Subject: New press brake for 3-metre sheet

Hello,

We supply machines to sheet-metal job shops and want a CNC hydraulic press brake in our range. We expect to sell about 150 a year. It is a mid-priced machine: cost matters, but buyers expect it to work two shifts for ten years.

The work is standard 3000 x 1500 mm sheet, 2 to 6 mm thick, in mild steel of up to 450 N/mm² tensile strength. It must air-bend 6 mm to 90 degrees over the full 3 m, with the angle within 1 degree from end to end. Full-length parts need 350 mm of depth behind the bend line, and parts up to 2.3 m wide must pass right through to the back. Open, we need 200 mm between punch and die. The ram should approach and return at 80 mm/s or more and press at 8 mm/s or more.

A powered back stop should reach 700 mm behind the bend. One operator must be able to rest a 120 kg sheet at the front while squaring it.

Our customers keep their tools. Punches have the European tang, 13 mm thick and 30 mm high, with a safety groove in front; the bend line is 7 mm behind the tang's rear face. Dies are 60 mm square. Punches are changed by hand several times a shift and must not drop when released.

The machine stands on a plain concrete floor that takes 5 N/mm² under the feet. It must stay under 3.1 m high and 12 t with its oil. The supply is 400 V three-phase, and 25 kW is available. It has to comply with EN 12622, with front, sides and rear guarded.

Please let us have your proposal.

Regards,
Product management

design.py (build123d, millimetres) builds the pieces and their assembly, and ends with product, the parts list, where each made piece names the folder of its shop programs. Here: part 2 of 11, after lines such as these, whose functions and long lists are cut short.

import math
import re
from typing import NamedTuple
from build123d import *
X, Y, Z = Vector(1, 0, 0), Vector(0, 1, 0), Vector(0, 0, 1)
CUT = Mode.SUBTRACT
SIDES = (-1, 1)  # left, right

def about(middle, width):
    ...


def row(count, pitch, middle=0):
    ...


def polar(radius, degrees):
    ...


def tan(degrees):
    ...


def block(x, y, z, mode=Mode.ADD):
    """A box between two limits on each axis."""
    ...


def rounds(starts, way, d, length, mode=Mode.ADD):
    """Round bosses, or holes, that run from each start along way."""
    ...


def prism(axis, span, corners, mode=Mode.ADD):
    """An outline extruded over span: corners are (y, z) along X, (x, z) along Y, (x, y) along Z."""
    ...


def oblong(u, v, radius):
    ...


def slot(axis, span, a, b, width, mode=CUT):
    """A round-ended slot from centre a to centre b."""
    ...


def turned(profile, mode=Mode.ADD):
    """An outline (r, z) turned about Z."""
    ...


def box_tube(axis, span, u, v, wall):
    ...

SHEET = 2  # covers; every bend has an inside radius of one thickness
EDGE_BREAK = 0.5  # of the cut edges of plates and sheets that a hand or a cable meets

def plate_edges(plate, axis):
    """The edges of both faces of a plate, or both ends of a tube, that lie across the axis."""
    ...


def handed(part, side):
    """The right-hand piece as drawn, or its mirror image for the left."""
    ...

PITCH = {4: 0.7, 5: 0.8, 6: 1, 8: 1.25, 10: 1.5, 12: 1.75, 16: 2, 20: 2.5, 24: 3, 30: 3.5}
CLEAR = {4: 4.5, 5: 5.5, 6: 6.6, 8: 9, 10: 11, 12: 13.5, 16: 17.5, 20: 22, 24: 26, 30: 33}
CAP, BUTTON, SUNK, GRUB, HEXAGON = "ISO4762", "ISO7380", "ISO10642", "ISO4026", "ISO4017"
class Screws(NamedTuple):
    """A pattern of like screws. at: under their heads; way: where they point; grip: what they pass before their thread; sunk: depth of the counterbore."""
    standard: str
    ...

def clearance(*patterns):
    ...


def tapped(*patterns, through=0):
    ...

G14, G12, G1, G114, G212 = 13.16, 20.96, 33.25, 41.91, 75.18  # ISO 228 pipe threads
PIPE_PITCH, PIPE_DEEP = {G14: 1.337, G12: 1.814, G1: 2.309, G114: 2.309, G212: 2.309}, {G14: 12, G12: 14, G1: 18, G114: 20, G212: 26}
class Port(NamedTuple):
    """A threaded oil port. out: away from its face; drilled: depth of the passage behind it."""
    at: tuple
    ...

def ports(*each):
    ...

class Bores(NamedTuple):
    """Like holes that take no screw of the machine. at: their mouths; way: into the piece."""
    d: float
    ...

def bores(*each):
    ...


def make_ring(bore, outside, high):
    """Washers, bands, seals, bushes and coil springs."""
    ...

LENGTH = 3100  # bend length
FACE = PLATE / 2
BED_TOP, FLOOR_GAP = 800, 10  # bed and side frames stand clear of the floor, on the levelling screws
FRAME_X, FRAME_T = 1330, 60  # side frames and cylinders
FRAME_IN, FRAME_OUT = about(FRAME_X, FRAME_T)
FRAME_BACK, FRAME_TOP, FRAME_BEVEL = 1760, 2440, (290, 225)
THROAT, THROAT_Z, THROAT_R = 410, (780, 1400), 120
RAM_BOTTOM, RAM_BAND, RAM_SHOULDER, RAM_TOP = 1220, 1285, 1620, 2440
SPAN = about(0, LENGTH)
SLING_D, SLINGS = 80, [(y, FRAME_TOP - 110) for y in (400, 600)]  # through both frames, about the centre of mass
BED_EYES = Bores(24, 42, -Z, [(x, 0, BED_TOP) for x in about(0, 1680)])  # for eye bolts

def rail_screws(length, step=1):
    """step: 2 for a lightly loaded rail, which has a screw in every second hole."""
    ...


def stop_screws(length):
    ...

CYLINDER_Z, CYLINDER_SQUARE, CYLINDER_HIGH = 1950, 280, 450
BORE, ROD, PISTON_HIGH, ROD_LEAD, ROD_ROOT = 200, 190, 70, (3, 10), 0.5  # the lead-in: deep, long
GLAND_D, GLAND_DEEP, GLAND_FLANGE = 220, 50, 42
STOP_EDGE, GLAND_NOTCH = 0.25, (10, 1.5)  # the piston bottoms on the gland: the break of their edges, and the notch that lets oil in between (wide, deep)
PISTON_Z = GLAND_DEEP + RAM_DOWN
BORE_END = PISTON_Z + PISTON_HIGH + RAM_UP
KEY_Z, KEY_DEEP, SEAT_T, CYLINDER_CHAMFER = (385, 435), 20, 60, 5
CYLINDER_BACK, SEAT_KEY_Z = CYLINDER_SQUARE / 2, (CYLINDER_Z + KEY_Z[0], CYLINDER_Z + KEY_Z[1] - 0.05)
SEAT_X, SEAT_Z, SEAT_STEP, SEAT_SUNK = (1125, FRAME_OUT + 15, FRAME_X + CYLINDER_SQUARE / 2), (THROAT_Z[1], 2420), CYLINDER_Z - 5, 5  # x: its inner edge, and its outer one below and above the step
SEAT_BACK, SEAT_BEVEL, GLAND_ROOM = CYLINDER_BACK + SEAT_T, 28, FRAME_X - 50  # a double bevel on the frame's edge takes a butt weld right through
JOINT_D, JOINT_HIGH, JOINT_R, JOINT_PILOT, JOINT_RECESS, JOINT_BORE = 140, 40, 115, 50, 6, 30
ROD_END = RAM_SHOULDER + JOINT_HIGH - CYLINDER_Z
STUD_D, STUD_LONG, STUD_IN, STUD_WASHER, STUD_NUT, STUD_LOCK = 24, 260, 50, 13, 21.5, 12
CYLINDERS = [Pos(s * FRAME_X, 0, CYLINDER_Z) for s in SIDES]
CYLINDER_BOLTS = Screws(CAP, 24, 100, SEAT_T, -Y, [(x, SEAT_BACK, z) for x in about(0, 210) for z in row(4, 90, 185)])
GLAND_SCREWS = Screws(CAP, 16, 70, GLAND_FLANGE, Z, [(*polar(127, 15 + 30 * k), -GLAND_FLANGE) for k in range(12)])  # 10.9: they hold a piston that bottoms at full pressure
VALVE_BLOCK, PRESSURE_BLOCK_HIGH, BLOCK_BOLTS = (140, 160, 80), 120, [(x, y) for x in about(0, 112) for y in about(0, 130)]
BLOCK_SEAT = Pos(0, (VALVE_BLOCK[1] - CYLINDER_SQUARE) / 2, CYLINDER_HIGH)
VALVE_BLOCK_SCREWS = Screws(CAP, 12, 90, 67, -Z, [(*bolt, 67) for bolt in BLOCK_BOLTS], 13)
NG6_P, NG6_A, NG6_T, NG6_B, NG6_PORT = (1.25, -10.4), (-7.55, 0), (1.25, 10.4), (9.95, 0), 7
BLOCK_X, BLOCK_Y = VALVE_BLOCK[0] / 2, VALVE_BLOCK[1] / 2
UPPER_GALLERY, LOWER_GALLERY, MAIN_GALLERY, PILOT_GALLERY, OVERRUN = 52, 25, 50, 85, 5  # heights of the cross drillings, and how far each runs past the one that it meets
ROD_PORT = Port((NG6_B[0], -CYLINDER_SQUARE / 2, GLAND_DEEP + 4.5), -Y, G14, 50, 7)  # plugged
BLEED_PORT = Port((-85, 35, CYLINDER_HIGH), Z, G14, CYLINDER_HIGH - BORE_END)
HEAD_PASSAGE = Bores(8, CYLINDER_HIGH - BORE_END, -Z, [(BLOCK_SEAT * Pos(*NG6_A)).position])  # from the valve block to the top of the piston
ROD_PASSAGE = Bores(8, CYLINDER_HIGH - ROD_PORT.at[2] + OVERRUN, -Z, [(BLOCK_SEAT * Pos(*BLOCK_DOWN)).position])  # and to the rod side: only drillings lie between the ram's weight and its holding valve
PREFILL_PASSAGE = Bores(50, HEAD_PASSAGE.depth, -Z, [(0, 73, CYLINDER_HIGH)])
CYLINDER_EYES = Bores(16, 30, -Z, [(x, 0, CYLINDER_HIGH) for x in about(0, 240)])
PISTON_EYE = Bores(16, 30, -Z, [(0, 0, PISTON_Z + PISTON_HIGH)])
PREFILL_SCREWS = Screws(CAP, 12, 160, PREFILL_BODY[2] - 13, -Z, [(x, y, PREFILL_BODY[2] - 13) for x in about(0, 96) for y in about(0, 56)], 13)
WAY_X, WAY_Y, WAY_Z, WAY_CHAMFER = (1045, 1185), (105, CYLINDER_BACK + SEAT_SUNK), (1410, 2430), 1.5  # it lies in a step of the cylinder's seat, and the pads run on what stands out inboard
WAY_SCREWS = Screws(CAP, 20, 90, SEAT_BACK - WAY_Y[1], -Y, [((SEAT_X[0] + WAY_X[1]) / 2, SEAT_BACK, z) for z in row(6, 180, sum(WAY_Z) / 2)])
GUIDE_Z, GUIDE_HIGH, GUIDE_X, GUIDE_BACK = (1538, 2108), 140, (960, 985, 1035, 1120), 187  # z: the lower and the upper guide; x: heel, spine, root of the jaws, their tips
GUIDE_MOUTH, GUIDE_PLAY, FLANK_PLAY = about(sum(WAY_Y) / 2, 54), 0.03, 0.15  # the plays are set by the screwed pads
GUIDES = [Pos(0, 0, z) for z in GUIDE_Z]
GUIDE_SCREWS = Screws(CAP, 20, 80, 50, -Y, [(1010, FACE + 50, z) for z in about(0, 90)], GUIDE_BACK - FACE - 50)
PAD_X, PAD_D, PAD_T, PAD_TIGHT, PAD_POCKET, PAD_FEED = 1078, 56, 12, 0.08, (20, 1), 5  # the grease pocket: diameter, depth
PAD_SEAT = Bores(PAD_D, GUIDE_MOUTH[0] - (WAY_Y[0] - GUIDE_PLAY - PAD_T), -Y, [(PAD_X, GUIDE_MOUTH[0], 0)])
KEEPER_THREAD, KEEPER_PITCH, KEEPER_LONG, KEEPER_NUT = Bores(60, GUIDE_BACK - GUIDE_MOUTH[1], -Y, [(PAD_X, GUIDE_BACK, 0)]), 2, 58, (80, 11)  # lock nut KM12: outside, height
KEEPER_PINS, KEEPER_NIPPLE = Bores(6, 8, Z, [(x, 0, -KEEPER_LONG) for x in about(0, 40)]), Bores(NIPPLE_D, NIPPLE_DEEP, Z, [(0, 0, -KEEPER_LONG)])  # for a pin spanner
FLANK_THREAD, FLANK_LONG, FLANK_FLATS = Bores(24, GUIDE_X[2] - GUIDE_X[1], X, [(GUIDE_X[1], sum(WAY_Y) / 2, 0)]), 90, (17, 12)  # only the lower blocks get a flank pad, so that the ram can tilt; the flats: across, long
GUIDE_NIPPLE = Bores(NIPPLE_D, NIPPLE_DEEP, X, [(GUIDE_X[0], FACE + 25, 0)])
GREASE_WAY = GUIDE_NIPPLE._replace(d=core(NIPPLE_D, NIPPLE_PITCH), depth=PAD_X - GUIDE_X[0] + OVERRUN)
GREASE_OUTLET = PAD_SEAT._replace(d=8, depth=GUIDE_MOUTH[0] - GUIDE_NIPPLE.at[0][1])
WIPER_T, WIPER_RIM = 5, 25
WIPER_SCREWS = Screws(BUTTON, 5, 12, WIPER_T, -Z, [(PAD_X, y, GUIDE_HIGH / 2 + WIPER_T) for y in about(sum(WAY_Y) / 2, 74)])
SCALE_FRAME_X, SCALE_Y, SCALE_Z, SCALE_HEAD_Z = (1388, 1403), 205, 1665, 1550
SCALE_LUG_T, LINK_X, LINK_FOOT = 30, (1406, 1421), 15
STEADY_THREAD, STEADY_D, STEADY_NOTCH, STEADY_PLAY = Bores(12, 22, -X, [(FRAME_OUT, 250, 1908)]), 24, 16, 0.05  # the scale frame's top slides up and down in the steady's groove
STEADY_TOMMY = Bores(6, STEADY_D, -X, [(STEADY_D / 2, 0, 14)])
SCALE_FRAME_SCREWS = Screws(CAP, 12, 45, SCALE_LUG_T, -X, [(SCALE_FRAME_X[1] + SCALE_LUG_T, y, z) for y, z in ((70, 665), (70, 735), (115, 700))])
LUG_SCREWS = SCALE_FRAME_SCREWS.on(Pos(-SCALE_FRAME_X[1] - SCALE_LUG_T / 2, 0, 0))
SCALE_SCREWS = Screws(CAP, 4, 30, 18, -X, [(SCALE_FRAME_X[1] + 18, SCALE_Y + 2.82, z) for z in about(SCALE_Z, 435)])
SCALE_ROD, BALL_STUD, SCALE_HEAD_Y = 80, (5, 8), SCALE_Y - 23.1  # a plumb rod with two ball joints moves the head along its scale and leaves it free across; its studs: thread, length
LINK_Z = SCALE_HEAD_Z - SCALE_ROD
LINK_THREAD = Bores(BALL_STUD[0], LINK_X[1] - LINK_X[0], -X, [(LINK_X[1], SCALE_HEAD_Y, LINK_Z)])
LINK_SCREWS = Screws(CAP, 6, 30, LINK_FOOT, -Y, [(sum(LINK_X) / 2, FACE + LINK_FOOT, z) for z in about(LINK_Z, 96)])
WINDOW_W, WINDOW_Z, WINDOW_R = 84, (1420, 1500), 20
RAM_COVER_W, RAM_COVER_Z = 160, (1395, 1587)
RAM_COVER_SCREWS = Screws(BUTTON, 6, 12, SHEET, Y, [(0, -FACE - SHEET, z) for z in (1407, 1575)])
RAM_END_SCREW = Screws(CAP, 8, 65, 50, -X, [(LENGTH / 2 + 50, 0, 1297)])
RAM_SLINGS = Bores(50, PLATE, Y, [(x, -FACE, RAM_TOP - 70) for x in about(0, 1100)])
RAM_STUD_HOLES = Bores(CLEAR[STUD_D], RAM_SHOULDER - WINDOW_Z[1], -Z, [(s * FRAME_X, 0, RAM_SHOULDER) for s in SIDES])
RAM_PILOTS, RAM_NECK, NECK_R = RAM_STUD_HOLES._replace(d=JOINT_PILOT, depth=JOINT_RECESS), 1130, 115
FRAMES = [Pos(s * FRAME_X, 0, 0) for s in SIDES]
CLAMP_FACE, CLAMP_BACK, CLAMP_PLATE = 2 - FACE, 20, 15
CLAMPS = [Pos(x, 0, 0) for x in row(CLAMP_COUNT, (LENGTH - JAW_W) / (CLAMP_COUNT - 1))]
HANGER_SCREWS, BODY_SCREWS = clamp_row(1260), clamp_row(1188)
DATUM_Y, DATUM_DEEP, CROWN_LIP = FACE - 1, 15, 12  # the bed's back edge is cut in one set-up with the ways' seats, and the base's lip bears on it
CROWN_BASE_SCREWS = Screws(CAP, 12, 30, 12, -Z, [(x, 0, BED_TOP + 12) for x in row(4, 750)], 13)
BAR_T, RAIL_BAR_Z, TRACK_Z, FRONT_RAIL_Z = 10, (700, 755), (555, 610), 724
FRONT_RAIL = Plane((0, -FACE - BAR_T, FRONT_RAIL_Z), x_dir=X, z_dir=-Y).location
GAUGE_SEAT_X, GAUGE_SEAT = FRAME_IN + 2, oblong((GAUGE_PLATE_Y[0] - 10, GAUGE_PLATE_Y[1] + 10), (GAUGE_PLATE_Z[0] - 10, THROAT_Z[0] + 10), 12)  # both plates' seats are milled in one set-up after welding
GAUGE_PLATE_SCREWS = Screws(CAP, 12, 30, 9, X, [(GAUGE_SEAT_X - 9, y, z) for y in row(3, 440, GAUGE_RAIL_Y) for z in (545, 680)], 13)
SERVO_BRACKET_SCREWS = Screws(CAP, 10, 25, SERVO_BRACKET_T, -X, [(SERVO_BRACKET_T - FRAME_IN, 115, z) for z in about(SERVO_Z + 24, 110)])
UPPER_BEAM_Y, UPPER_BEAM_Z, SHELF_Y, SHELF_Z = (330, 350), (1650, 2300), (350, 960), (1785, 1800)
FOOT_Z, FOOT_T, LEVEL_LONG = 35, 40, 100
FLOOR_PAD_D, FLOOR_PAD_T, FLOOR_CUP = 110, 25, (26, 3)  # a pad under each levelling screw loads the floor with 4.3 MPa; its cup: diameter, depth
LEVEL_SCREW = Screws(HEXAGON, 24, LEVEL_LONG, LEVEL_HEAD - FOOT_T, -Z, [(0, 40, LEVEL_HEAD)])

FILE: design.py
BEAM_SLINGS = Bores(50, UPPER_BEAM_Y[1] - UPPER_BEAM_Y[0], Y, [(x, UPPER_BEAM_Y[0], UPPER_BEAM_Z[1] - 80) for x in about(0, 2000)])
SHELF_SLINGS = Bores(50, SHELF_Z[1] - SHELF_Z[0], Z, [(x, sum(SHELF_Y) / 2, SHELF_Z[0]) for x in about(0, 2000)])
TIE_SQUARE, TIE_WALL = 160, 8
TIE_VENT = Bores(6, TIE_WALL, Z, [(0, 0, -TIE_SQUARE / 2)])
ANCHOR_HOLE = Bores(CLEAR[24], FOOT_T, -Z, [(0, -40, FOOT_T)])  # M24 anchor
TANK_X, TANK_Y, TANK_TOP, TANK_T, TANK_RIM, RIM_T, LID_T = about(0, 1500), (400, 900), 2190, 4, 35, 10, 15
TANK_END_X, BAFFLE_X, BAFFLE_HIGH = TANK_X[1] - 10, -400, 240
GASKET_T, GASKET_SQUEEZED = 2, 1.7
LID_UNDER = TANK_TOP + GASKET_SQUEEZED
LID_OUTLINE = oblong(about(0, 2 * (TANK_END_X + TANK_RIM)), (TANK_Y[0] - TANK_RIM, TANK_Y[1] + TANK_RIM), 10)
TANK_MOUTH = oblong(about(0, 2 * TANK_END_X - 12), (TANK_Y[0] + 8, TANK_Y[1] - 8), 10)
DRAIN_LONG = 20
DRAIN_PORT = Port((-600, TANK_Y[1] + DRAIN_LONG, SHELF_Z[1] + 30), Y, G12)
LID_TOP = LID_UNDER + LID_T
LID_LUGS = [Pos(x, y, LID_TOP) for x, y in ((-660, 690), (560, 400), (560, 880))]  # round the power pack's centre of mass
HAND_HOLE, HAND_HOLE_D, HAND_COVER_D, CROSSBAR = Plane((-250, TANK_Y[1], 1990), x_dir=Z, z_dir=Y).location, 220, 280, (260, 30, 15)  # beside the strainer
HAND_COVER_SCREW = Screws(HEXAGON, 16, 40, 20 + TANK_T, -Z, [(0, 0, 20)])
LID_SCREWS = Screws(CAP, 8, 25, LID_TOP - TANK_TOP, -Z, [(x, y, LID_TOP) for x in row(7, 245) for y in (TANK_Y[0] - 20, TANK_Y[1] + 20)]
                    + [(s * (TANK_END_X + 22), y, LID_TOP) for s in SIDES for y in about(sum(TANK_Y) / 2, 180)])
PUMP_SET = Plane((75, 585, 2430), x_dir=Y, z_dir=-X).location * Rot(0, 0, 180)  # the motor's flange; its shaft points along z
BELL_LONG, BELL_FLANGE, STAND_T = 177, 26, 20
PUMP_SHAFT, PUMP_SHAFT_OUT, PUMP_SPIGOT, PUMP_HUB = 22.22, 41, (101.6, 9.7), 30  # SAE B; the coupling has a short hub on this side
MOTOR_BOLTS = Screws(HEXAGON, 16, 40, 15, Z, [(*polar(150, 45 + 90 * k), -15) for k in range(4)])  # IEC 160 B5
BELL_BOLTS = Screws(CAP, 12, 45, STAND_T, -Z, [(*polar(150, 90 * k), BELL_FLANGE + STAND_T) for k in range(4)])
PUMP_SCREWS = Screws(CAP, 12, 35, 16, -Z, [(x, 0, BELL_LONG + 16) for x in about(0, 146)])  # SAE B
PRESSURE_BLOCK = Pos(-520, 520, LID_TOP)
PRESSURE_BLOCK_SCREWS = Screws(CAP, 10, 120, 110, -Z, [(*bolt, 110) for bolt in BLOCK_BOLTS], 11)
MAIN_P, MAIN_T = Port((BLOCK_X, -42, MAIN_GALLERY), X, G12, BLOCK_X + 43), Port((BLOCK_X, 35, MAIN_GALLERY), X, G1, BLOCK_X + 43)
FEED_PORTS, BACK_PORTS = [[Port((s * 35, y, PRESSURE_BLOCK_HIGH), Z, G12, PRESSURE_BLOCK_HIGH - MAIN_GALLERY) for s in SIDES] for y in about(0, 84)]
PILOT_PORTS = [Port((s * BLOCK_X, 0, PILOT_GALLERY), X * s, G14, BLOCK_X - s * (NG6_A[0] - NG6_PORT), bore) for s, bore in zip(SIDES, (10, 8))]  # the gallery's step lies beside port A
GAUGE_PORT, MAIN_PLUG = [Port((x, s * BLOCK_Y, MAIN_GALLERY), Y * s, G14, BLOCK_Y - abs(y) + OVERRUN, 8) for s, (x, y) in zip(SIDES, (NG6_P, NG6_T))]
PUMP_IN, PUMP_OUT = Port((-59, 0, BELL_LONG + 100), -X, G1), Port((59, 0, BELL_LONG + 100), X, G12)
PIPE_PORTS = [PUMP_SET * PUMP_OUT.place(), PRESSURE_BLOCK * MAIN_P.place()]
PUMP_PIPE_D, PUMP_PIPE_T, PUMP_PIPE_R = 18, 2.5, 45  # 4.5 m/s; 85 MPa in its wall at 275 bar
PIPE_SEAT, PIPE_NUT, PIPE_LEG = 14, (12, 30), 115  # from a port's face: the pipe's end, its nut and its first corner
DIAL_X, DIAL_Y, DIAL_Z = -950, (890, 940), SHELF_Z[1] + 40
DIAL_FEED, DIAL_PORT = Port((DIAL_X, DIAL_Y[0], DIAL_Z), -Y, G14, DIAL_Y[1] - DIAL_Y[0] - PIPE_DEEP[G14]), Port((DIAL_X, DIAL_Y[1], DIAL_Z), Y, G14)
LID_PORTS = [Port((x, y, LID_TOP), Z, size) for x, y, size in ((-685, 460, G212), (685, 460, G212), ((PUMP_SET * PUMP_IN.place()).position.X, 855, G1))]  # left and right prefill, pump
DIP_PIPE, SUCTION_PIPE, STRAINER = (80.9, 88.9, 320), (36, 42.4, 235), (70, 140)  # bore, outside, length; the strainer: outside, length
FILTER, FILTER_HOLE = Pos(-560, 835, LID_TOP), 89
FILTER_SCREWS = Screws(CAP, 8, 20, 9, -Z, [(0, y, 9) for y in about(0, 115)])
BREATHER_PORT = Port((690, 850, LID_TOP), Z, G1)
LEVEL_GAUGE = Plane((0, TANK_Y[1], 2040), x_dir=-X, z_dir=Y).location
HOSE_POST_Y, HOSE_POST_TOP, HOSE_POSTS = about(sum(UPPER_BEAM_Y) / 2, 10), 2570, [Pos(x, 0, 0) for x in (150, 750)]
HOSE_CLAMP_Y, HOSE_CLAMP_Z = HOSE_POST_Y[0] - 20, (2420, 2565)
HOSE_LANES = {"return": (21, 2525), "feed": (21, 2490), "pilot": (13, 2457)}  # diameter, height
HOSE_CLAMP_SCREWS = Screws(CAP, 6, 50, 40, Y, [(0, HOSE_POST_Y[0] - 40, z) for z in (HOSE_CLAMP_Z[0] + 12, HOSE_CLAMP_Z[1] - 12)])

# Hoods, rod covers and fascia, right-hand side
HOOD_FRONT, HOOD_BACK, HOOD_SIDE, HOOD_BEVEL, HOOD_Z = -200, 80, 1525, 40, (1922, 2737)
HOOD_INNER, HOOD_LEAN, COVER_BACK = 915, 11, -44
INBOARD = Vector(-polar(1, HOOD_LEAN)[0], 0, -polar(1, HOOD_LEAN)[1])
ROD_COVER_FRONT, ROD_COVER_SIDE, ROD_COVER_BEVEL, ROD_COVER_Z = -188, 1519, 34, (1590, 2040)
ROD_WINDOW = [(1228, 1827, 8), (1392, 1827, 8), (1392, 1686, 8), (1252, 1686, 8)]
FASCIA_FRONT, FASCIA_Z, NOTCH_X, NOTCH_Z = -160, (2180, 2720), 880, 2280
BADGE_Z, BADGE_START, BADGE_END, BADGE_OFF = (2548, 2642), 1092, -60, 10
LAMP_LONG, LAMP_Y, LAMP_HIGH = 1720, (-85, -55), 18


def lean_x(z, off=0):
    """x of the hood's slanted side at a height, or of a face that lies off further out."""
    return HOOD_INNER + (HOOD_Z[1] - z) * tan(HOOD_LEAN) + off / math.cos(math.radians(HOOD_LEAN))


HOOD_BRACKET_T, HOOD_BRACKET_Z = 4, (2080, 2380)
HOOD_BRACKET_SCREWS = Screws(CAP, 8, 16, HOOD_BRACKET_T, -X, [(CYLINDER_SQUARE / 2 + HOOD_BRACKET_T, 115, z - CYLINDER_Z) for z in about(sum(HOOD_BRACKET_Z) / 2, 180)])
HOOD_SCREWS = Screws(BUTTON, 6, 12, HOOD_BRACKET_T + SHEET, -Y, [(1500, HOOD_BACK + HOOD_BRACKET_T, z) for z in about(sum(HOOD_BRACKET_Z) / 2, 240)])
COVER_POST = -CYLINDER_SQUARE / 2 - ROD_COVER_FRONT - SHEET
ROD_COVER_SCREWS = Screws(BUTTON, 6, 60, COVER_POST + SHEET, Y, [(x, ROD_COVER_FRONT, 55) for x in about(0, 200)])
LAP_SCREW = Screws(BUTTON, 6, 12, 2 * SHEET, -INBOARD, [(lean_x(2010), -65, 2010)])
FASCIA_SCREWS = Screws(BUTTON, 6, 12, 2 * SHEET, -INBOARD, [(lean_x(z, -SHEET), -100, z) for z in (2330, 2640)])
LAMP_SCREWS = Screws(CAP, 6, 20, LAMP_HIGH - 7 + SHEET, Z, [(x, sum(LAMP_Y) / 2, NOTCH_Z - LAMP_HIGH + 7) for x in about(0, 1100)], 7)
LAMP_ENTRY = Bores(12, SHEET, Z, [(30 - LAMP_LONG / 2, sum(LAMP_Y) / 2, NOTCH_Z)])

# Wings and side doors, right-hand side
BOSS_HIGH = 15  # welded bosses, tapped M8
DOOR_X, DOOR_DEEP, DOOR_Y, DOOR_Z, DOOR_OPEN = 1810, 30, (-455, 550), (365, 1775), 80
WING_Y, WING_TUBE, TUBE_WALL = (554, 584), 40, 3
RIB_X, RIB_W, DOOR_RAILS, DOOR_RIBS, STILE_Y = DOOR_X - SHEET - 12.5, 40, (550, 1582), (857, 1260), -248
DOOR_WINDOW = [(-135, 1482, 10), (170, 1430, 30), (215, 1375, 30), (90, 740, 30), (-135, 655, 10)]
DOOR_PANE = [(-152, 1502), (180, 1446), (234, 1380), (105, 727), (-152, 630)]
PANE_T, PANE_TAPE = 4, (12, 1)  # foam tape lets the pane grow with heat: width, thickness
HINGE_X, HINGE_Y, HINGE_Z, HINGE_OFF, HINGE_TURN = DOOR_X + 10, 552, row(4, 430, 1060), 10, 50
WING_SCREWS = Screws(CAP, 10, 20, TUBE_WALL, -X, [(FRAME_OUT + TUBE_WALL, sum(WING_Y) / 2, z) for z in row(3, 560, sum(DOOR_Z) / 2)], WING_TUBE)
CURTAIN_SQUARE, CURTAIN_OFF, CURTAIN_Z, CURTAIN_T = 35, 55, (700, 1540), 2
REAR_CURTAIN_Z = (190, 1630)  # its lowest beam lies level with the top of the lower tie
CURTAINS = [Pos(s * x, y, 0) * Rot(0, 0, 90 - 90 * s) for x, y in ((RIB_X - 12.5 - CURTAIN_OFF, STILE_Y), (FRAME_IN - CURTAIN_OFF, 1700)) for s in SIDES]
CURTAIN_SCREWS, REAR_CURTAIN_SCREWS = [Screws(CAP, 5, 12, CURTAIN_T, X, [(CURTAIN_OFF - CURTAIN_T, 0, z) for z in (low - 14, high + 14)]) for low, high in (CURTAIN_Z, REAR_CURTAIN_Z)]
CURTAIN_ENDS, REAR_CURTAIN_ENDS = [[Pos(0, 0, high), Pos(0, 0, low) * Rot(180, 0, 0)] for low, high in (CURTAIN_Z, REAR_CURTAIN_Z)]
CURTAIN_END_SCREWS = Screws(CAP, 4, 8, CURTAIN_T, -Z, [(11, y, CURTAIN_T) for y in about(0, 14)])
CURTAIN_SOCKET = Vector(-6, 0)  # M12, 5 pins, in the lower end
STRUT_EYE, STRUT_NECK = 8, 40
STRUT_SLEEVE = (8.1, 10, STRUT_EYE + 0.2)  # the screw clamps it, and the eye turns on it: bore, outside, length


class Strut(NamedTuple):
    """A friction strut under a door, which it stops when it is drawn out. under: height of the door's lower edge; turn: of the door, about z; bare: from the tube's mouth to the rod's eye."""
    fixed: Vector
    door: Vector
    hinge: Vector
    turn: float
    under: float
    bare: float

    def shut(self):
        return (self.door - self.fixed).length

    def stroke(self):
        return (self.hinge + (self.door - self.hinge).rotate(Axis.Z, self.turn) - self.fixed).length - self.shut()

    def screws(self):
        return Screws(CAP, 8, 20, STRUT_SLEEVE[2], Z, [p + Z * (self.under - BOSS_HIGH - STRUT_SLEEVE[2]) for p in (self.fixed, self.door)])

    def place(self, side=1):
        fixed, door = self.screws().side(side).past(STRUT_SLEEVE[2] / 2)
        return Plane(fixed, x_dir=door - fixed, z_dir=Z).location


DOOR_STRUT = Strut(Vector(1620, 400), Vector(DOOR_X - 16, -255), Vector(HINGE_X, HINGE_Y), DOOR_OPEN, DOOR_Z[0], 210)  # it pulls 155 beside the hinges of the open door
STRUT_LUG_W = 50
SENSOR_NUT, CURTAIN_NUT, RIVET_FOLD = (4, 6, 11), (5, 7, 12), (1.2, 1.2)  # rivet nuts in thin tubes: thread, outside, length; their fold: wide, high
SENSOR, SENSOR_GAP, SENSOR_Y, SENSOR_ARM_X = (25, 92, 13), 8, 410, DOOR_X - WING_TUBE - 12.5  # a coded door sensor and its actuator
SENSOR_SCREWS = Screws(CAP, 4, 16, 8, -Z, [(0, y, RIB_W / 2 + 8) for y in about(SENSOR_Y, 78)], 5)

# Pendant: the arm is drawn about its pivot, reaching along x; the screen about its swivel, facing -y
PIVOT, PENDANT_HEADING, PENDANT_REACH, PENDANT_SWING = Vector(-1520, 380), 255, 1260, (-70, 0)
TUBE_D, TUBE_T, TUBE_R, TUBE_TOP, TUBE_KNEE, TUBE_SLOPE, TUBE_END = 70, 8, 140, 2550, 2230, 52, 1720
SOCKET_D, SOCKET_Z, SOCKET_FLOOR, SOCKET_MOUTH = 100, (1990, 2150), 12, 50
FOOT_BUSH_T, FOOT_BUSH_BORE = 3, 42
SOCKET_SEAT = SOCKET_Z[0] + SOCKET_FLOOR
TUBE_FOOT = SOCKET_SEAT + FOOT_BUSH_T
SCREEN_W, SCREEN_Z, SCREEN_Y, SCREEN_HEADING, SCREEN_SWING = 720, (1180, 1655), (-40, 50), 55, (-30, 30)
PENDANT_ARM = Pos(PIVOT) * Rot(0, 0, PENDANT_HEADING)
SWIVEL_AT = PIVOT + Vector(*polar(PENDANT_REACH, PENDANT_HEADING))
SCREEN = Pos(SWIVEL_AT) * Rot(0, 0, SCREEN_HEADING)
PENDANT_PLATE_T = 15
PENDANT_SCREWS = Screws(CAP, 12, 35, PENDANT_PLATE_T, X, [(-FRAME_OUT - PENDANT_PLATE_T, y, z) for y in about(PIVOT.Y, 120) for z in about(sum(SOCKET_Z) / 2, 180)])
PIVOT_SLOT_W, PIVOT_PIN_IN, PIVOT_TURN = 14, 7, Rot(0, 0, 90 + sum(PENDANT_SWING) / 2)  # the stop pin runs in a slot in the arm's side
PIVOT_PIN = Screws(GRUB, 12, 25, 0, -X, [(TUBE_D / 2 - PIVOT_PIN_IN + 25, 0, 2100)]).on(PIVOT_TURN)  # this, the brake screw and the swivel's pins are set with thread lock
PIVOT_BRAKE = Screws(GRUB, 8, 16, 0, -X, [(TUBE_D / 2 + 16, 0, 2050)]).on(PIVOT_TURN)
SWIVEL_PIN_Z, SWIVEL_GROOVE, SWIVEL_BORE, SWIVEL_SPIGOT = 1777, 23, 30, TUBE_D / 2 - TUBE_T - 0.15
SWIVEL_GROOVE_Z, SWIVEL_STOP_LONG, SWIVEL_STOP_OUT = about(SWIVEL_PIN_Z, 8.1), 10, 3.4
SWIVEL_STOPS = [Bores(6, SWIVEL_GROOVE - SWIVEL_BORE / 2 + 1, Vector(*polar(-1, a + half)), [(*polar(SWIVEL_GROOVE, a + half), SWIVEL_PIN_Z)])
                for half in (0, 180) for a in (SCREEN_SWING[0] - 17, SCREEN_SWING[1] + 17)]  # dowels in the groove, two for each pin
SWIVEL_PINS = [Screws(GRUB, 8, 12, 0, X * -s, [(s * (SWIVEL_GROOVE + 12), 0, SWIVEL_PIN_Z)]) for s in SIDES]
SWIVEL_BRAKE = Screws(GRUB, 10, 10, 0, -Y, [(0, SWIVEL_SPIGOT + 10, TUBE_END + 25)])  # set with thread lock, to slip at 5 N m
SWIVEL_SCREWS = Screws(CAP, 6, 12, SHEET, Z, [(*polar(36, 45 + 90 * k), SCREEN_Z[1] - SHEET) for k in range(4)])
SCREEN_SCREWS = Screws(BUTTON, 6, 12, SHEET, -Y, [(x, SCREEN_Y[1], z) for x in about(0, 560) for z in about(sum(SCREEN_Z) / 2, 320)])

# Foot station, drawn about the middle of the hood's mouth
STATION = Pos(-1340, -1050, 0) * Rot(0, 0, 55)
STATION_T, PEDAL_HOOD_W, PEDAL_HOOD_DEEP, PEDAL_HOOD_HIGH = 6, 292, 220, (130, 92)
PEDAL_X, PEDAL_PIVOT, PEDAL_SWING = about(0, 130), (165, 45), 8
STALK_Y, STALK_TOP, STALK_LEAN, STALK_SECTION, STALK_CAP_T = 278, 712, 14, (60, 40), 6
STALK_LONG = (STALK_TOP - STATION_T) / polar(1, STALK_LEAN)[0]
STALK_CAP = Pos(0, STALK_Y - (STALK_TOP - STATION_T) * tan(STALK_LEAN), STALK_TOP)
STALK = Pos(0, STALK_Y, STATION_T) * Rot(STALK_LEAN, 0, 0)
STALK_HANDLE = STALK * Pos(0, -STALK_SECTION[1] / 2 - BOSS_HIGH, 625) * Rot(90, 0, 0)
PEDAL_SCREWS = Screws(SUNK, 6, 16, STATION_T - 0.2, Z, [(x, y, 0.2) for x in about(0, 240) for y in (40, 190)])
GROMMET_HOLE, STOP_LEAD_D = Bores(12, TUBE_WALL, Y, [(0, -STALK_SECTION[1] / 2, 60)]), 16  # where the stop button's lead leaves the stalk
GROMMET = STALK * GROMMET_HOLE.places()[0]

# Cabinet on the left frame
CABINET_Y, CABINET_Z, CABINET_DEEP, CABINET_DOOR_DEEP, CABINET_OPEN = (620, 1420), (880, 2080), 278, 20, 120
CABINET_FACE, CABINET_MOUTH, CABINET_RETURN = -FRAME_OUT - CABINET_DEEP - 2 - CABINET_DOOR_DEEP, -FRAME_OUT - CABINET_DEEP, 25
MOUNT_T = 3
MOUNT_FACE = -FRAME_OUT - SHEET - BOSS_HIGH - MOUNT_T
CABINET_SCREWS = Screws(CAP, 10, 20, SHEET, X, [(-FRAME_OUT - SHEET, y, z) for y in about(sum(CABINET_Y) / 2, 720) for z in about(sum(CABINET_Z) / 2, 1120)])
CABINET_HINGES = [Vector(CABINET_FACE + CABINET_DOOR_DEEP + 1, CABINET_Y[1] + HINGE_OFF, z) for z in about(sum(CABINET_Z) / 2, 900)]
CABINET_STRUT = Strut(Vector(-1560, 700), Vector(CABINET_FACE + CABINET_DOOR_DEEP / 2, 1210), Vector(CABINET_HINGES[0].X, CABINET_HINGES[0].Y), -CABINET_OPEN, CABINET_Z[0], 60)
MOUNT_SCREWS = Screws(CAP, 8, 16, MOUNT_T, X, [(MOUNT_FACE, y, z) for y in about(sum(CABINET_Y) / 2, 640) for z in about(sum(CABINET_Z) / 2, 1040)])


def on_cabinet(y, z, x=CABINET_FACE):
    return Plane((x, y, z), x_dir=-Y, z_dir=-X).location


MAIN_SWITCH, CABINET_STOP, CABINET_FAN, CABINET_VENT, CABINET_LOCK = on_cabinet(1100, 1405), on_cabinet(1080, 1690), on_cabinet(1050, 1110), on_cabinet(820, 1900), on_cabinet(CABINET_Y[0] + 75, 1480)
RESET_BUTTON, RESET_TRAVEL = Plane((-1510, CABINET_Y[1], 1600), x_dir=X, z_dir=Y).location, 3  # in sight of the open back, and out of reach from inside it
STOP_BOX_SCREWS = Screws(CAP, 4, 10, 2.5, -Z, [(20 * s, 27 * s, 2.5) for s in SIDES])
SWITCH_T = 6
SWITCH_SCREWS = Screws(CAP, 4, 16, SWITCH_T + SHEET, -Z, [(x, y, SWITCH_T) for x in about(0, 68) for y in about(0, 68)])
LOCK_BEHIND = CABINET_FACE - CABINET_MOUTH - SHEET  # the tongue's face, from the door's
TONGUE_SCREW = Screws(HEXAGON, 6, 12, 4, Z, [(0, 0, LOCK_BEHIND - 4)])


# The mounting plate's rails, ducts and devices
class Module(NamedTuple):
    """What clips onto a rail. wide: along it; ways: wire entries in its upper and in its lower side."""
    wide: float
    high: float
    deep: float
    ways: int


MODULES = {"End clip": Module(9.5, 48, 35, 0), "Terminal strip": Module(31.2, 48, 47, 6), "Valve terminals": Module(72.8, 48, 47, 14), "Supply terminals": Module(51, 48, 47, 5), "Motor terminals": Module(40.8, 48, 47, 4),
           "Pump breaker": Module(54, 85, 74, 3), "Pump contactor": Module(55, 114, 135, 4), "Soft starter": Module(45, 125, 120, 4), "Crowning breaker": Module(45, 97, 92, 3),
           "Crowning contactor": Module(45, 58, 78, 4), "Drive breaker": Module(18, 85, 74, 1), "Supply breaker": Module(18, 85, 74, 1), "Power supply": Module(85, 125, 130, 6),
           "Circuit protector": Module(36, 90, 80, 4), "Safety controller": Module(135, 100, 115, 27), "Axis controller": Module(130, 100, 80, 17), "Valve amplifier": Module(110, 100, 80, 18)}
RAIL_ROWS = {1050: ["Terminal strip"] * 11 + ["Supply terminals"], 1295: ["Circuit protector", "Safety controller", "Axis controller", "Valve amplifier"],
             1590: ["Drive breaker", "Supply breaker", "Power supply", "Crowning contactor", "Crowning contactor", "Crowning breaker", "Soft starter", "Pump contactor", "Pump breaker"],
             1850: ["Terminal strip"] * 2 + ["Valve terminals"] * 2 + ["Terminal strip", "Motor terminals"]}  # height of the rail -> what it carries, from the front of the machine backward
DIN_RAIL_Y, DIN_RAIL_LONG = 1030, 480  # EN 60715 rail 35 x 7.5
DUCT_W, DUCT_HIGH, DUCT_LONG, DUCT_PITCH, DUCT_BARB = 60, 80, 510, 20, 0.6
DUCT_Z, DUCT_NAMES = (1155, 1435, 1745), ("Lower duct", "Middle duct", "Upper duct")
RISER_Y, RISER_LONG = DIN_RAIL_Y + (DUCT_LONG + DUCT_W) / 2, DUCT_Z[-1] - DUCT_Z[0] + DUCT_W
TERMINAL_RAILS, DUCTS = [[Plane((MOUNT_FACE, DIN_RAIL_Y, z), x_dir=Y, z_dir=-X).location for z in heights] for heights in (RAIL_ROWS, DUCT_Z)]
RISER, SERVO_DRIVE = Plane((MOUNT_FACE, RISER_Y, (DUCT_Z[0] + DUCT_Z[-1]) / 2), x_dir=Z, z_dir=-X).location, on_cabinet(722, 1590, MOUNT_FACE)
DIN_RAIL_SCREWS, DUCT_SCREWS = Screws(CAP, 4, 6, 1, -Z, [(x, 0, 1) for x in about(0, DIN_RAIL_LONG - 16)]), Screws(CAP, 4, 6, 2, -Z, [(x, 0, 2) for x in about(0, 450)])
DRIVE_SCREWS = Screws(CAP, 4, 8, 3, -Z, [(x, y, 3) for x in about(0, 58) for y in about(0, 156)])
BOND_GLAND = Plane((-FRAME_OUT - 60, CABINET_Y[0] + 42, CABINET_Z[0]), z_dir=-Z).location  # for the frame's earth wire
EARTH_STUDS = [Plane(at, z_dir=way).location for at, way in (((CABINET_FACE + SHEET, 1320, 1760), X), ((-FRAME_OUT - 100, CABINET_Y[1] - SHEET, 1850), -Y),
                                                             ((BOND_GLAND.position.X, CABINET_Y[0] + SHEET, 1060), Y), ((-FRAME_OUT, BOND_GLAND.position.Y, 750), -X))]  # door, both walls, frame
EARTH_WASHER, EARTH_NUT_Z = (6.4, 11, 0.7), 4  # DIN 6798 A, between the ring terminal and its nut


def rail_row(k):
    """Names and places of what the k-th rail carries, between two end clips."""
    names = ["End clip", *list(RAIL_ROWS.values())[k], "End clip"]
    widths = [MODULES[name].wide for name in names]
    return [(name, TERMINAL_RAILS[k] * Pos(sum(widths[:n]) + (widths[n] - sum(widths)) / 2, 0, 2)) for n, name in enumerate(names)]


def clipped(name):
    return [place for k in range(len(RAIL_ROWS)) for other, place in rail_row(k) if other == name]


def duct_gate(name, place):
    """y at which a module's wires enter a duct: a slot, or for a thick bundle a finger that is broken out."""
    start = DIN_RAIL_Y + DUCT_PITCH / 2 * (name != "Terminal strip")
    return start + DUCT_PITCH * round((place.position.Y - start) / DUCT_PITCH)


# Cable ways
CABLE_WAYS, CABLE_WAY_D = [Vector(0, 720, 440), Vector(0, 1020, 2260)], 60  # a tray spans the frames at each; the upper one ends blind at the right frame
TRAY_W, TRAY_Z, TRAY_LANE, TRAY_TIES = 100, (-36, 24), 12, about(0, 1800)
TRAY_SCREWS = Screws(CAP, 8, 16, SHEET, X, [(FRAME_IN - SHEET, y, TRAY_Z[0] - 18) for y in about(0, 60)])
TRAYS = [Pos(way) for way in CABLE_WAYS]
WING_GLAND_AT = [Vector(DOOR_X - x, WING_Y[1] + SHEET, CABLE_WAYS[0].Z) for x in (*row(4, 65, 172.5), 385)]
WING_ENTRIES = [Plane((s * p.X, p.Y, p.Z), z_dir=Y).location for p in WING_GLAND_AT for s in SIDES]
BLIND_PLUGS = WING_ENTRIES[5:8:2]  # the crowning drive's two entries, in the right wing
SMALL_GLAND, VALVE_GLAND, LARGE_GLAND, MAINS_GLAND = (16, 7.5, 19), (20, 11, 24), (25, 15, 29), (32, 19, 36)  # thread, bore, flats
PEDAL_ENTRY, TIE_HIGH = Vector(-80, PEDAL_HOOD_DEEP + 20, 30), 8


def entry(place, rank=0):
    """The gland in the cabinet's floor or roof that lines up with a place on the mounting plate; glands stand in two ranks."""
    upper = place.position.Z > max(DUCT_Z)
    return Plane((MOUNT_FACE - 50 - 40 * rank, place.position.Y, CABINET_Z[upper]), z_dir=Z if upper else -Z).location


CABINET_GLANDS = [entry(strip, k % 2) for k, strip in enumerate(clipped("Terminal strip"))] + [BOND_GLAND] + [entry(SERVO_DRIVE * Pos(x, 0, 0), 1) for x in about(0, -40)]
MOTOR_GLAND, SUPPLY_GLAND = entry(clipped("Motor terminals")[0], 0.5), entry(clipped("Supply terminals")[0], 0.5)
VALVE_GLANDS = [entry(strip, 0.5) for strip in clipped("Valve terminals")]


# ---------------------------------------------------------------- welded frame

def frame_screws(side):
    """The screws whose threads a side frame gets before it is welded."""
    both = [*[TRAY_SCREWS.on(tray) for tray in TRAYS], WING_SCREWS, REAR_CURTAIN_SCREWS.on(CURTAINS[3])]
    return [pattern.side(side) for pattern in both] + ([SERVO_BRACKET_SCREWS, PENDANT_SCREWS, CABINET_SCREWS] if side < 0 else [])


def cable_ways(side):
    return Bores(CABLE_WAY_D, FRAME_T, -X, [way + X * FRAME_OUT for way in (CABLE_WAYS if side < 0 else CABLE_WAYS[:1])]).side(side)


def weld_bevels(side):
    """The two corners (x, y) that are cut off the frame's edge behind the cylinder's seat; the weld that fills them is left off"""
    return [[(x - s * (SEAT_BEVEL + 1), SEAT_BACK - 1), (x + s, SEAT_BACK - 1), (x + s, SEAT_BACK + SEAT_BEVEL + 1)] for s, x in zip(SIDES, about(side * FRAME_X, FRAME_T))]


def make_side_frame(side):
    plate = about(side * FRAME_X, FRAME_T)
    with BuildPart() as frame:
        prism(X, plate, [
            (FACE, FLOOR_GAP), (FRAME_BACK, FLOOR_GAP), (FRAME_BACK, FRAME_TOP - FRAME_BEVEL[1], 150), (FRAME_BACK - FRAME_BEVEL[0], FRAME_TOP, 60), (SEAT_BACK + 60, FRAME_TOP),
            (SEAT_BACK, SEAT_Z[1]), (SEAT_BACK, THROAT_Z[1]), (THROAT, THROAT_Z[1], THROAT_R), (THROAT, THROAT_Z[0], THROAT_R), (FACE, THROAT_Z[0])])
        rounds([(plate[0], y, z) for y, z in SLINGS], X, SLING_D, FRAME_T, CUT)
        bores(cable_ways(side))
        chamfer(plate_edges(frame, Axis.X).filter_by_position(Axis.Y, SEAT_BACK + 1, FRAME_BACK + 1), EDGE_BREAK)  # all but the welded front edges
        for bevel in weld_bevels(side):
            prism(Z, (THROAT_Z[1], FRAME_TOP), bevel, CUT)
        prism(X, (side * FRAME_IN, side * GAUGE_SEAT_X), GAUGE_SEAT, CUT)
        tapped(*frame_screws(side), GAUGE_PLATE_SCREWS.side(side))
        bores(STEADY_THREAD.side(side))
    return frame.part


def make_bed():
    with BuildPart() as bed:
        block(SPAN, (-FACE, FACE), (FLOOR_GAP, BED_TOP))
        chamfer(plate_edges(bed, Axis.Y).filter_by_position(Axis.Z, 0, BED_TOP - 1), EDGE_BREAK)  # all but the planed top
        block(SPAN, (DATUM_Y, FACE), (BED_TOP - DATUM_DEEP, BED_TOP), CUT)
        tapped(CROWN_BASE_SCREWS)
        bores(BED_EYES)
    return bed.part


def make_plate(x, y, z, *holes):
    """A plain rectangle of plate or flat bar."""
    with BuildPart() as plate:
        block(x, y, z)
        bores(*holes)
    return plate.part


def make_cross_plate(y, z, slings):
    """Its ends are welded to the side frames, and its long edges are broken."""
    with BuildPart() as plate:
        block((-FRAME_IN, FRAME_IN), y, z)
        chamfer(plate.edges().filter_by(Axis.X), EDGE_BREAK)
        bores(slings)
    return plate.part


def make_upper_beam():
    return make_cross_plate(UPPER_BEAM_Y, UPPER_BEAM_Z, BEAM_SLINGS)


def make_shelf():
    return make_cross_plate(SHELF_Y, SHELF_Z, SHELF_SLINGS)


def make_tie():
    with BuildPart() as tie:
        box_tube(X, (-FRAME_IN, FRAME_IN), about(0, TIE_SQUARE), about(0, TIE_SQUARE), TIE_WALL)
        bores(TIE_VENT)
    return tie.part


def make_foot():
    with BuildPart() as foot:
        block(about(0, 120), about(0, 180), (0, FOOT_T))
        tapped(LEVEL_SCREW, through=FOOT_T)
        bores(ANCHOR_HOLE)
    return foot.part


def make_floor_pad():
    with BuildPart() as pad:
        rounds([(0, 0, 0)], Z, FLOOR_PAD_D, FLOOR_PAD_T)
        rounds([(0, 0, FLOOR_PAD_T)], -Z, *FLOOR_CUP, CUT)
    return pad.part


def seat_screws():
    return [CYLINDER_BOLTS.on(CYLINDERS[1]), WAY_SCREWS]


def make_cylinder_seat(side):
    """Runs down the front edge of the frame above the throat, and carries the cylinder and the way."""
    (inner, lower, outer), (low, top), front = SEAT_X, SEAT_Z, CYLINDER_BACK
    with BuildPart() as seat:
        prism(Y, (front, SEAT_BACK), [(inner, low), (lower, low, 5), (lower, SEAT_STEP, 10), (outer, SEAT_STEP, 5), (outer, top, 5), (inner, top)])
        chamfer(seat.edges().group_by(Axis.Y)[-1], EDGE_BREAK)  # round the back; the front is milled
        block((WAY_X[1], outer), (front - KEY_DEEP + 1, front), SEAT_KEY_Z)  # the key that takes the pressing force
        block((inner, WAY_X[1]), (front, front + SEAT_SUNK), SEAT_Z, CUT)  # the way's step
        block((GLAND_ROOM, outer), (front, front + SEAT_SUNK), (low, SEAT_STEP), CUT)  # room to draw the gland
        clearance(*seat_screws())
    return handed(seat.part, side)


def make_scale_lug():
    with BuildPart() as lug:
        block(about(0, SCALE_LUG_T), (FACE, FACE + 105), (640, 760))
        clearance(LUG_SCREWS)
    return lug.part


def make_rail_bar():
    with BuildPart() as bar:
        block(SPAN, (-FACE - BAR_T, -FACE), RAIL_BAR_Z)
        tapped(rail_screws(LENGTH).on(FRONT_RAIL), stop_screws(LENGTH).on(FRONT_RAIL), through=BAR_T)
    return bar.part


def make_track_bar():
    return make_plate(SPAN, (-FACE - BAR_T, -FACE), TRACK_Z)


def make_cover_strip():
    return make_plate(SPAN, (-FACE - SHEET, -FACE), (TRACK_Z[1] + 1, RAIL_BAR_Z[0] - 1))


# ---------------------------------------------------------------- ram, guides and scales

def ram_screws():
    """The screws that go into the ram."""
    hangers = HANGER_SCREWS._replace(at=[p for clamp in CLAMPS for p in HANGER_SCREWS.on(clamp).at])
    return [hangers, RAM_END_SCREW, *[pattern.side(s) for s in SIDES for pattern in (*[GUIDE_SCREWS.on(guide) for guide in GUIDES], LINK_SCREWS, RAM_COVER_SCREWS.on(FRAMES[1]))]]

def make_ram():
    end = LENGTH / 2
    half = [(end, RAM_BOTTOM), (end, RAM_SHOULDER - 20), (end - 20, RAM_SHOULDER), (RAM_NECK, RAM_SHOULDER, NECK_R), (RAM_NECK, RAM_TOP - 190), (700, RAM_TOP)]
    with BuildPart() as ram:
        prism(Y, (-FACE, FACE), half + [(-x, *rest) for x, *rest in reversed(half)])
        block(SPAN, (-FACE, CLAMP_FACE), (RAM_BOTTOM, RAM_BAND), CUT)  # seat of the clamps
        for side in SIDES:
            prism(Y, (-FACE, FACE), oblong(about(side * FRAME_X, WINDOW_W), WINDOW_Z, WINDOW_R), CUT)
        chamfer(ram.faces().filter_by(Axis.Y).edges().filter_by(lambda edge: edge.center() != Vector(0, CLAMP_FACE, RAM_BAND)), EDGE_BREAK)  # all but the seat's inside corner
        bores(RAM_SLINGS, RAM_STUD_HOLES, RAM_PILOTS)
        tapped(*ram_screws())
    return ram.part


def make_ram_cover():
    with BuildPart() as cover:
        prism(Y, (-FACE - SHEET, -FACE), oblong(about(0, RAM_COVER_W), RAM_COVER_Z, 28))
        clearance(RAM_COVER_SCREWS)
    return cover.part


def make_way():
    with BuildPart() as way:
        block(WAY_X, WAY_Y, WAY_Z)
        chamfer(way.edges().filter_by(Axis.Z), WAY_CHAMFER)
        chamfer(plate_edges(way, Axis.Z).filter_by(lambda edge: edge.length > 2 * WAY_CHAMFER), EDGE_BREAK)
        tapped(WAY_SCREWS, through=WAY_Y[1] - WAY_Y[0])
    return way.part


def guide_outline():
    (heel, spine, root, tip), (front, back) = GUIDE_X, GUIDE_MOUTH
    return [(heel, FACE), (tip, FACE), (tip, front), (root, front, 8), (root, back, 8), (tip, back), (tip, GUIDE_BACK), (spine, GUIDE_BACK), (spine, front), (heel, front - (spine - heel))]


def wiper_threads():
    """In both ends, since the left block is a right one turned over."""
    return [WIPER_SCREWS, WIPER_SCREWS.on(Pos(2 * PAD_X, 0, 0) * Rot(0, 180, 0))]


def make_guide_block():
    """Reaches round the way's inner edge, with a fixed pad before it and a screwed one behind."""
    with BuildPart() as guide:
        prism(Z, about(0, GUIDE_HIGH), guide_outline())
        clearance(GUIDE_SCREWS)
        tapped(*wiper_threads())
        bores(PAD_SEAT, KEEPER_THREAD, GUIDE_NIPPLE, GREASE_WAY, GREASE_OUTLET, FLANK_THREAD)
    return guide.part


def grease_pocket():
    """From the feed hole out to a pad's face, which lies at z = 0."""
    d, deep = PAD_POCKET
    return [(PAD_FEED / 2, -deep), (d / 2, -deep), (d / 2, 0)]


def make_guide_pad():
    """Its face is scraped at fitting, which sets the ram plumb over the die."""
    r = (PAD_D + PAD_TIGHT) / 2
    with BuildPart() as pad:
        turned([*grease_pocket(), (r - 0.5, 0), (r, -0.5), (r, 0.5 - PAD_T), (r - 0.5, -PAD_T), (PAD_FEED / 2, -PAD_T)])
    return pad.part


def make_keeper_pad():
    r = KEEPER_THREAD.d / 2
    with BuildPart() as pad:
        turned([*grease_pocket(), (PAD_D / 2, 0), (r, PAD_D / 2 - r), (r, 1.5 - KEEPER_LONG), (r - 1.5, -KEEPER_LONG), (PAD_FEED / 2, -KEEPER_LONG)])
        bores(KEEPER_PINS, KEEPER_NIPPLE)
    return pad.part


def make_keeper_nut():
    outside, high = KEEPER_NUT
    with BuildPart() as nut:
        add(make_ring(KEEPER_THREAD.d, outside, high))
        with PolarLocations(outside / 2, 4):
            Box(6, 7, 2 * high, mode=CUT)  # for a hook spanner
    return nut.part


def make_flank_pad():
    r, (across, long) = FLANK_THREAD.d / 2, FLANK_FLATS
    with BuildPart() as pad:
        turned([(0, 0), (r - 2, 0), (r, -2), (r, -FLANK_LONG), (0, -FLANK_LONG)])
        for s in SIDES:
            block((s * across / 2, s * r), (-r, r), (-FLANK_LONG, long - FLANK_LONG), CUT)
    return pad.part


def make_way_wiper():
    """Lies on a guide block, against the way's three running faces."""
    z = (GUIDE_HIGH / 2, GUIDE_HIGH / 2 + WIPER_T)
    with BuildPart() as wiper:
        prism(Z, z, oblong((WAY_X[0] - WIPER_RIM, GUIDE_X[-1]), (WAY_Y[0] - WIPER_RIM, WAY_Y[1] + WIPER_RIM), 5))
        block(WAY_X, WAY_Y, z, CUT)
        clearance(WIPER_SCREWS)
    return wiper.part


def make_scale_frame():
    """Carries the scale from the bed round the throat, so that the frame's stretch stays out of the reading."""
    inner, outer, low, high, post = THROAT + 10, THROAT + 110, THROAT_Z[0] - 10, THROAT_Z[1] + 10, (SCALE_Y - 12, SCALE_Y + 75)
    _, y, z = STEADY_THREAD.at[0]
    with BuildPart() as frame:
        prism(X, SCALE_FRAME_X, [(FACE + 5, low - 150), (outer, low - 150, 150), (outer, high + 90, 150), (post[1], high + 90, 40), (post[1], z + 24), (post[0], z + 24),
                                 (post[0], high), (inner, high, THROAT_R), (inner, low, THROAT_R), (FACE + 5, low)])
        slot(X, SCALE_FRAME_X, (post[0], z), (y, z), STEADY_NOTCH)
        tapped(SCALE_FRAME_SCREWS, SCALE_SCREWS, through=SCALE_FRAME_X[1] - SCALE_FRAME_X[0])
    return frame.part


STEADY_GROOVE = (SCALE_FRAME_X[0] - FRAME_OUT - STEADY_PLAY, SCALE_FRAME_X[1] - FRAME_OUT + STEADY_PLAY)
STEADY_STUD, STEADY_RELIEF = STEADY_THREAD.depth - 4, (9.4, 3)  # the relief: diameter, width


def make_scale_steady():
    """Stands on the side frame and keeps the scale in line with its head when the bed bows."""
    r, stud, (low, high), (neck, relief) = STEADY_D / 2, STEADY_THREAD.d / 2, STEADY_GROOVE, STEADY_RELIEF
    with BuildPart() as steady:
        turned([(0, -STEADY_STUD), (stud - 1, -STEADY_STUD), (stud, 1 - STEADY_STUD), (stud, -relief), (neck / 2, -relief), (neck / 2, 0), (r, 0), (r, low), (stud, low), (stud, high), (r, high), (r, high + 6), (0, high + 6)])
        bores(STEADY_TOMMY)
    return steady.part


def make_scale_link():
    half = [(FACE, 58), (FACE + LINK_FOOT, 58), (FACE + LINK_FOOT, 32, 5), (SCALE_HEAD_Y + 6, 32, 5)]
    with BuildPart() as link:
        prism(X, LINK_X, [(y, LINK_Z + s * z, *rest) for s in SIDES for y, z, *rest in half[::s]])
        clearance(LINK_SCREWS)
        bores(LINK_THREAD)
    return link.part


def make_scale_rod():
    """Its two ball studs turn and tilt in their sockets, and are drawn in one with them"""
    ends = [(x, 0, 0) for x in (0, SCALE_ROD)]
    with BuildPart() as rod:
        rounds([(0, 0, 12)], X, 5, SCALE_ROD)
        for x, _, _ in ends:
            rounds([(x, 0, 7)], Z, 12, 10)  # the socket
            rounds([(x, 0, 0)], Z, 4, 7)
            prism(Z, (0, 4), [(x + u, v) for u, v in (polar(8 / math.sqrt(3), 60 * k) for k in range(6))])
        rounds(ends, -Z, *BALL_STUD)
        fillet(rod.edges().group_by(Axis.Z)[-1], 2)
    return rod.part


# ---------------------------------------------------------------- cylinders

PISTON_SEAL = (185, BORE + 2.2, 8, PISTON_Z + 31)  # bore, outside, height, z; lip seals are plain rings, drawn before they are squeezed
PISTON_BAND = (197, BORE, 15)
PISTON_BAND_Z = (PISTON_Z + 8, PISTON_Z + 47)
ROD_SEAL, ROD_BAND, ROD_WIPER = (ROD - 2.8, 210, 16, -26), (ROD, 193, 25, 8), (ROD - 1.6, 202, 8, -38)
GLAND_RING, GLAND_CORD = (214.4, GLAND_D, 6.2, 36.6), 3.5  # ISO 3601-2 groove for an O-ring and one back-up ring, and the O-ring's cord
GLAND_BACK_UP = (*GLAND_RING[:2], 1.4)  # on the side away from the oil, where it shuts the gap between spigot and bore


def groove(bore, outside, high, z):
    turned([(bore / 2, z), (outside / 2, z), (outside / 2, z + high), (bore / 2, z + high)], CUT)


CYLINDER_ROOM = [(GLAND_D / 2 + 1.5, 0), (GLAND_D / 2, 4), (GLAND_D / 2, GLAND_DEEP + 0.5), (BORE / 2 + 2, GLAND_DEEP + 0.5), (BORE / 2, GLAND_DEEP + 10), (BORE / 2, BORE_END)]


def cylinder_screws():
    """The screws that go into a cylinder body."""
    return [CYLINDER_BOLTS, GLAND_SCREWS, VALVE_BLOCK_SCREWS.on(BLOCK_SEAT), PREFILL_SCREWS.on(Pos(PREFILL_PASSAGE.at[0])), ROD_COVER_SCREWS, *[HOOD_BRACKET_SCREWS.side(s) for s in SIDES]]


def make_cylinder_body():
    with BuildPart() as body:
        block(about(0, CYLINDER_SQUARE), about(0, CYLINDER_SQUARE), (0, CYLINDER_HIGH))
        chamfer(body.edges().filter_by(Axis.Z), CYLINDER_CHAMFER)
        turned([(0, 0), *CYLINDER_ROOM, (0, BORE_END)], CUT)
        block(about(0, CYLINDER_SQUARE), (CYLINDER_BACK - KEY_DEEP, CYLINDER_BACK), KEY_Z, CUT)
        tapped(*cylinder_screws())
        ports(ROD_PORT, BLEED_PORT)
        bores(HEAD_PASSAGE, ROD_PASSAGE, PREFILL_PASSAGE, CYLINDER_EYES)
    return body.part


def make_piston():
    head, top = BORE / 2 - 0.25, PISTON_Z + PISTON_HIGH
    with BuildPart() as piston:
        turned([(0, ROD_END), (ROD / 2 - ROD_LEAD[0], ROD_END), (ROD / 2, ROD_END + ROD_LEAD[1]), (ROD / 2, PISTON_Z, ROD_ROOT), (head - STOP_EDGE, PISTON_Z), (head, PISTON_Z + STOP_EDGE), (head, top - 2), (head - 2, top), (0, top)])
        groove(*PISTON_SEAL)
        for z in PISTON_BAND_Z:
            groove(*PISTON_BAND, z)
        rounds([(0, 0, ROD_END)], Z, JOINT_PILOT, JOINT_RECESS, CUT)
        rounds([(0, 0, ROD_END)], Z, STUD_D, STUD_IN + 2 * PITCH[STUD_D], CUT)
        bores(PISTON_EYE)
    return piston.part


def make_gland():
    bore, spigot = ROD / 2 + 0.25, GLAND_D / 2 - 0.03
    with BuildPart() as gland:
        turned([(bore, -GLAND_FLANGE), (CYLINDER_SQUARE / 2 - 1, -GLAND_FLANGE), (CYLINDER_SQUARE / 2, 1 - GLAND_FLANGE), (CYLINDER_SQUARE / 2, 0), (spigot, 0), (spigot, GLAND_DEEP - 2), (spigot - 1, GLAND_DEEP),
                (bore + STOP_EDGE, GLAND_DEEP), (bore, GLAND_DEEP - STOP_EDGE)])
        block(about(0, GLAND_NOTCH[0]), about(0, GLAND_D), (GLAND_DEEP - GLAND_NOTCH[1], GLAND_DEEP), CUT)
        for seal in (ROD_SEAL, ROD_BAND, ROD_WIPER, GLAND_RING):
            groove(*seal)
        clearance(GLAND_SCREWS)
    return gland.part
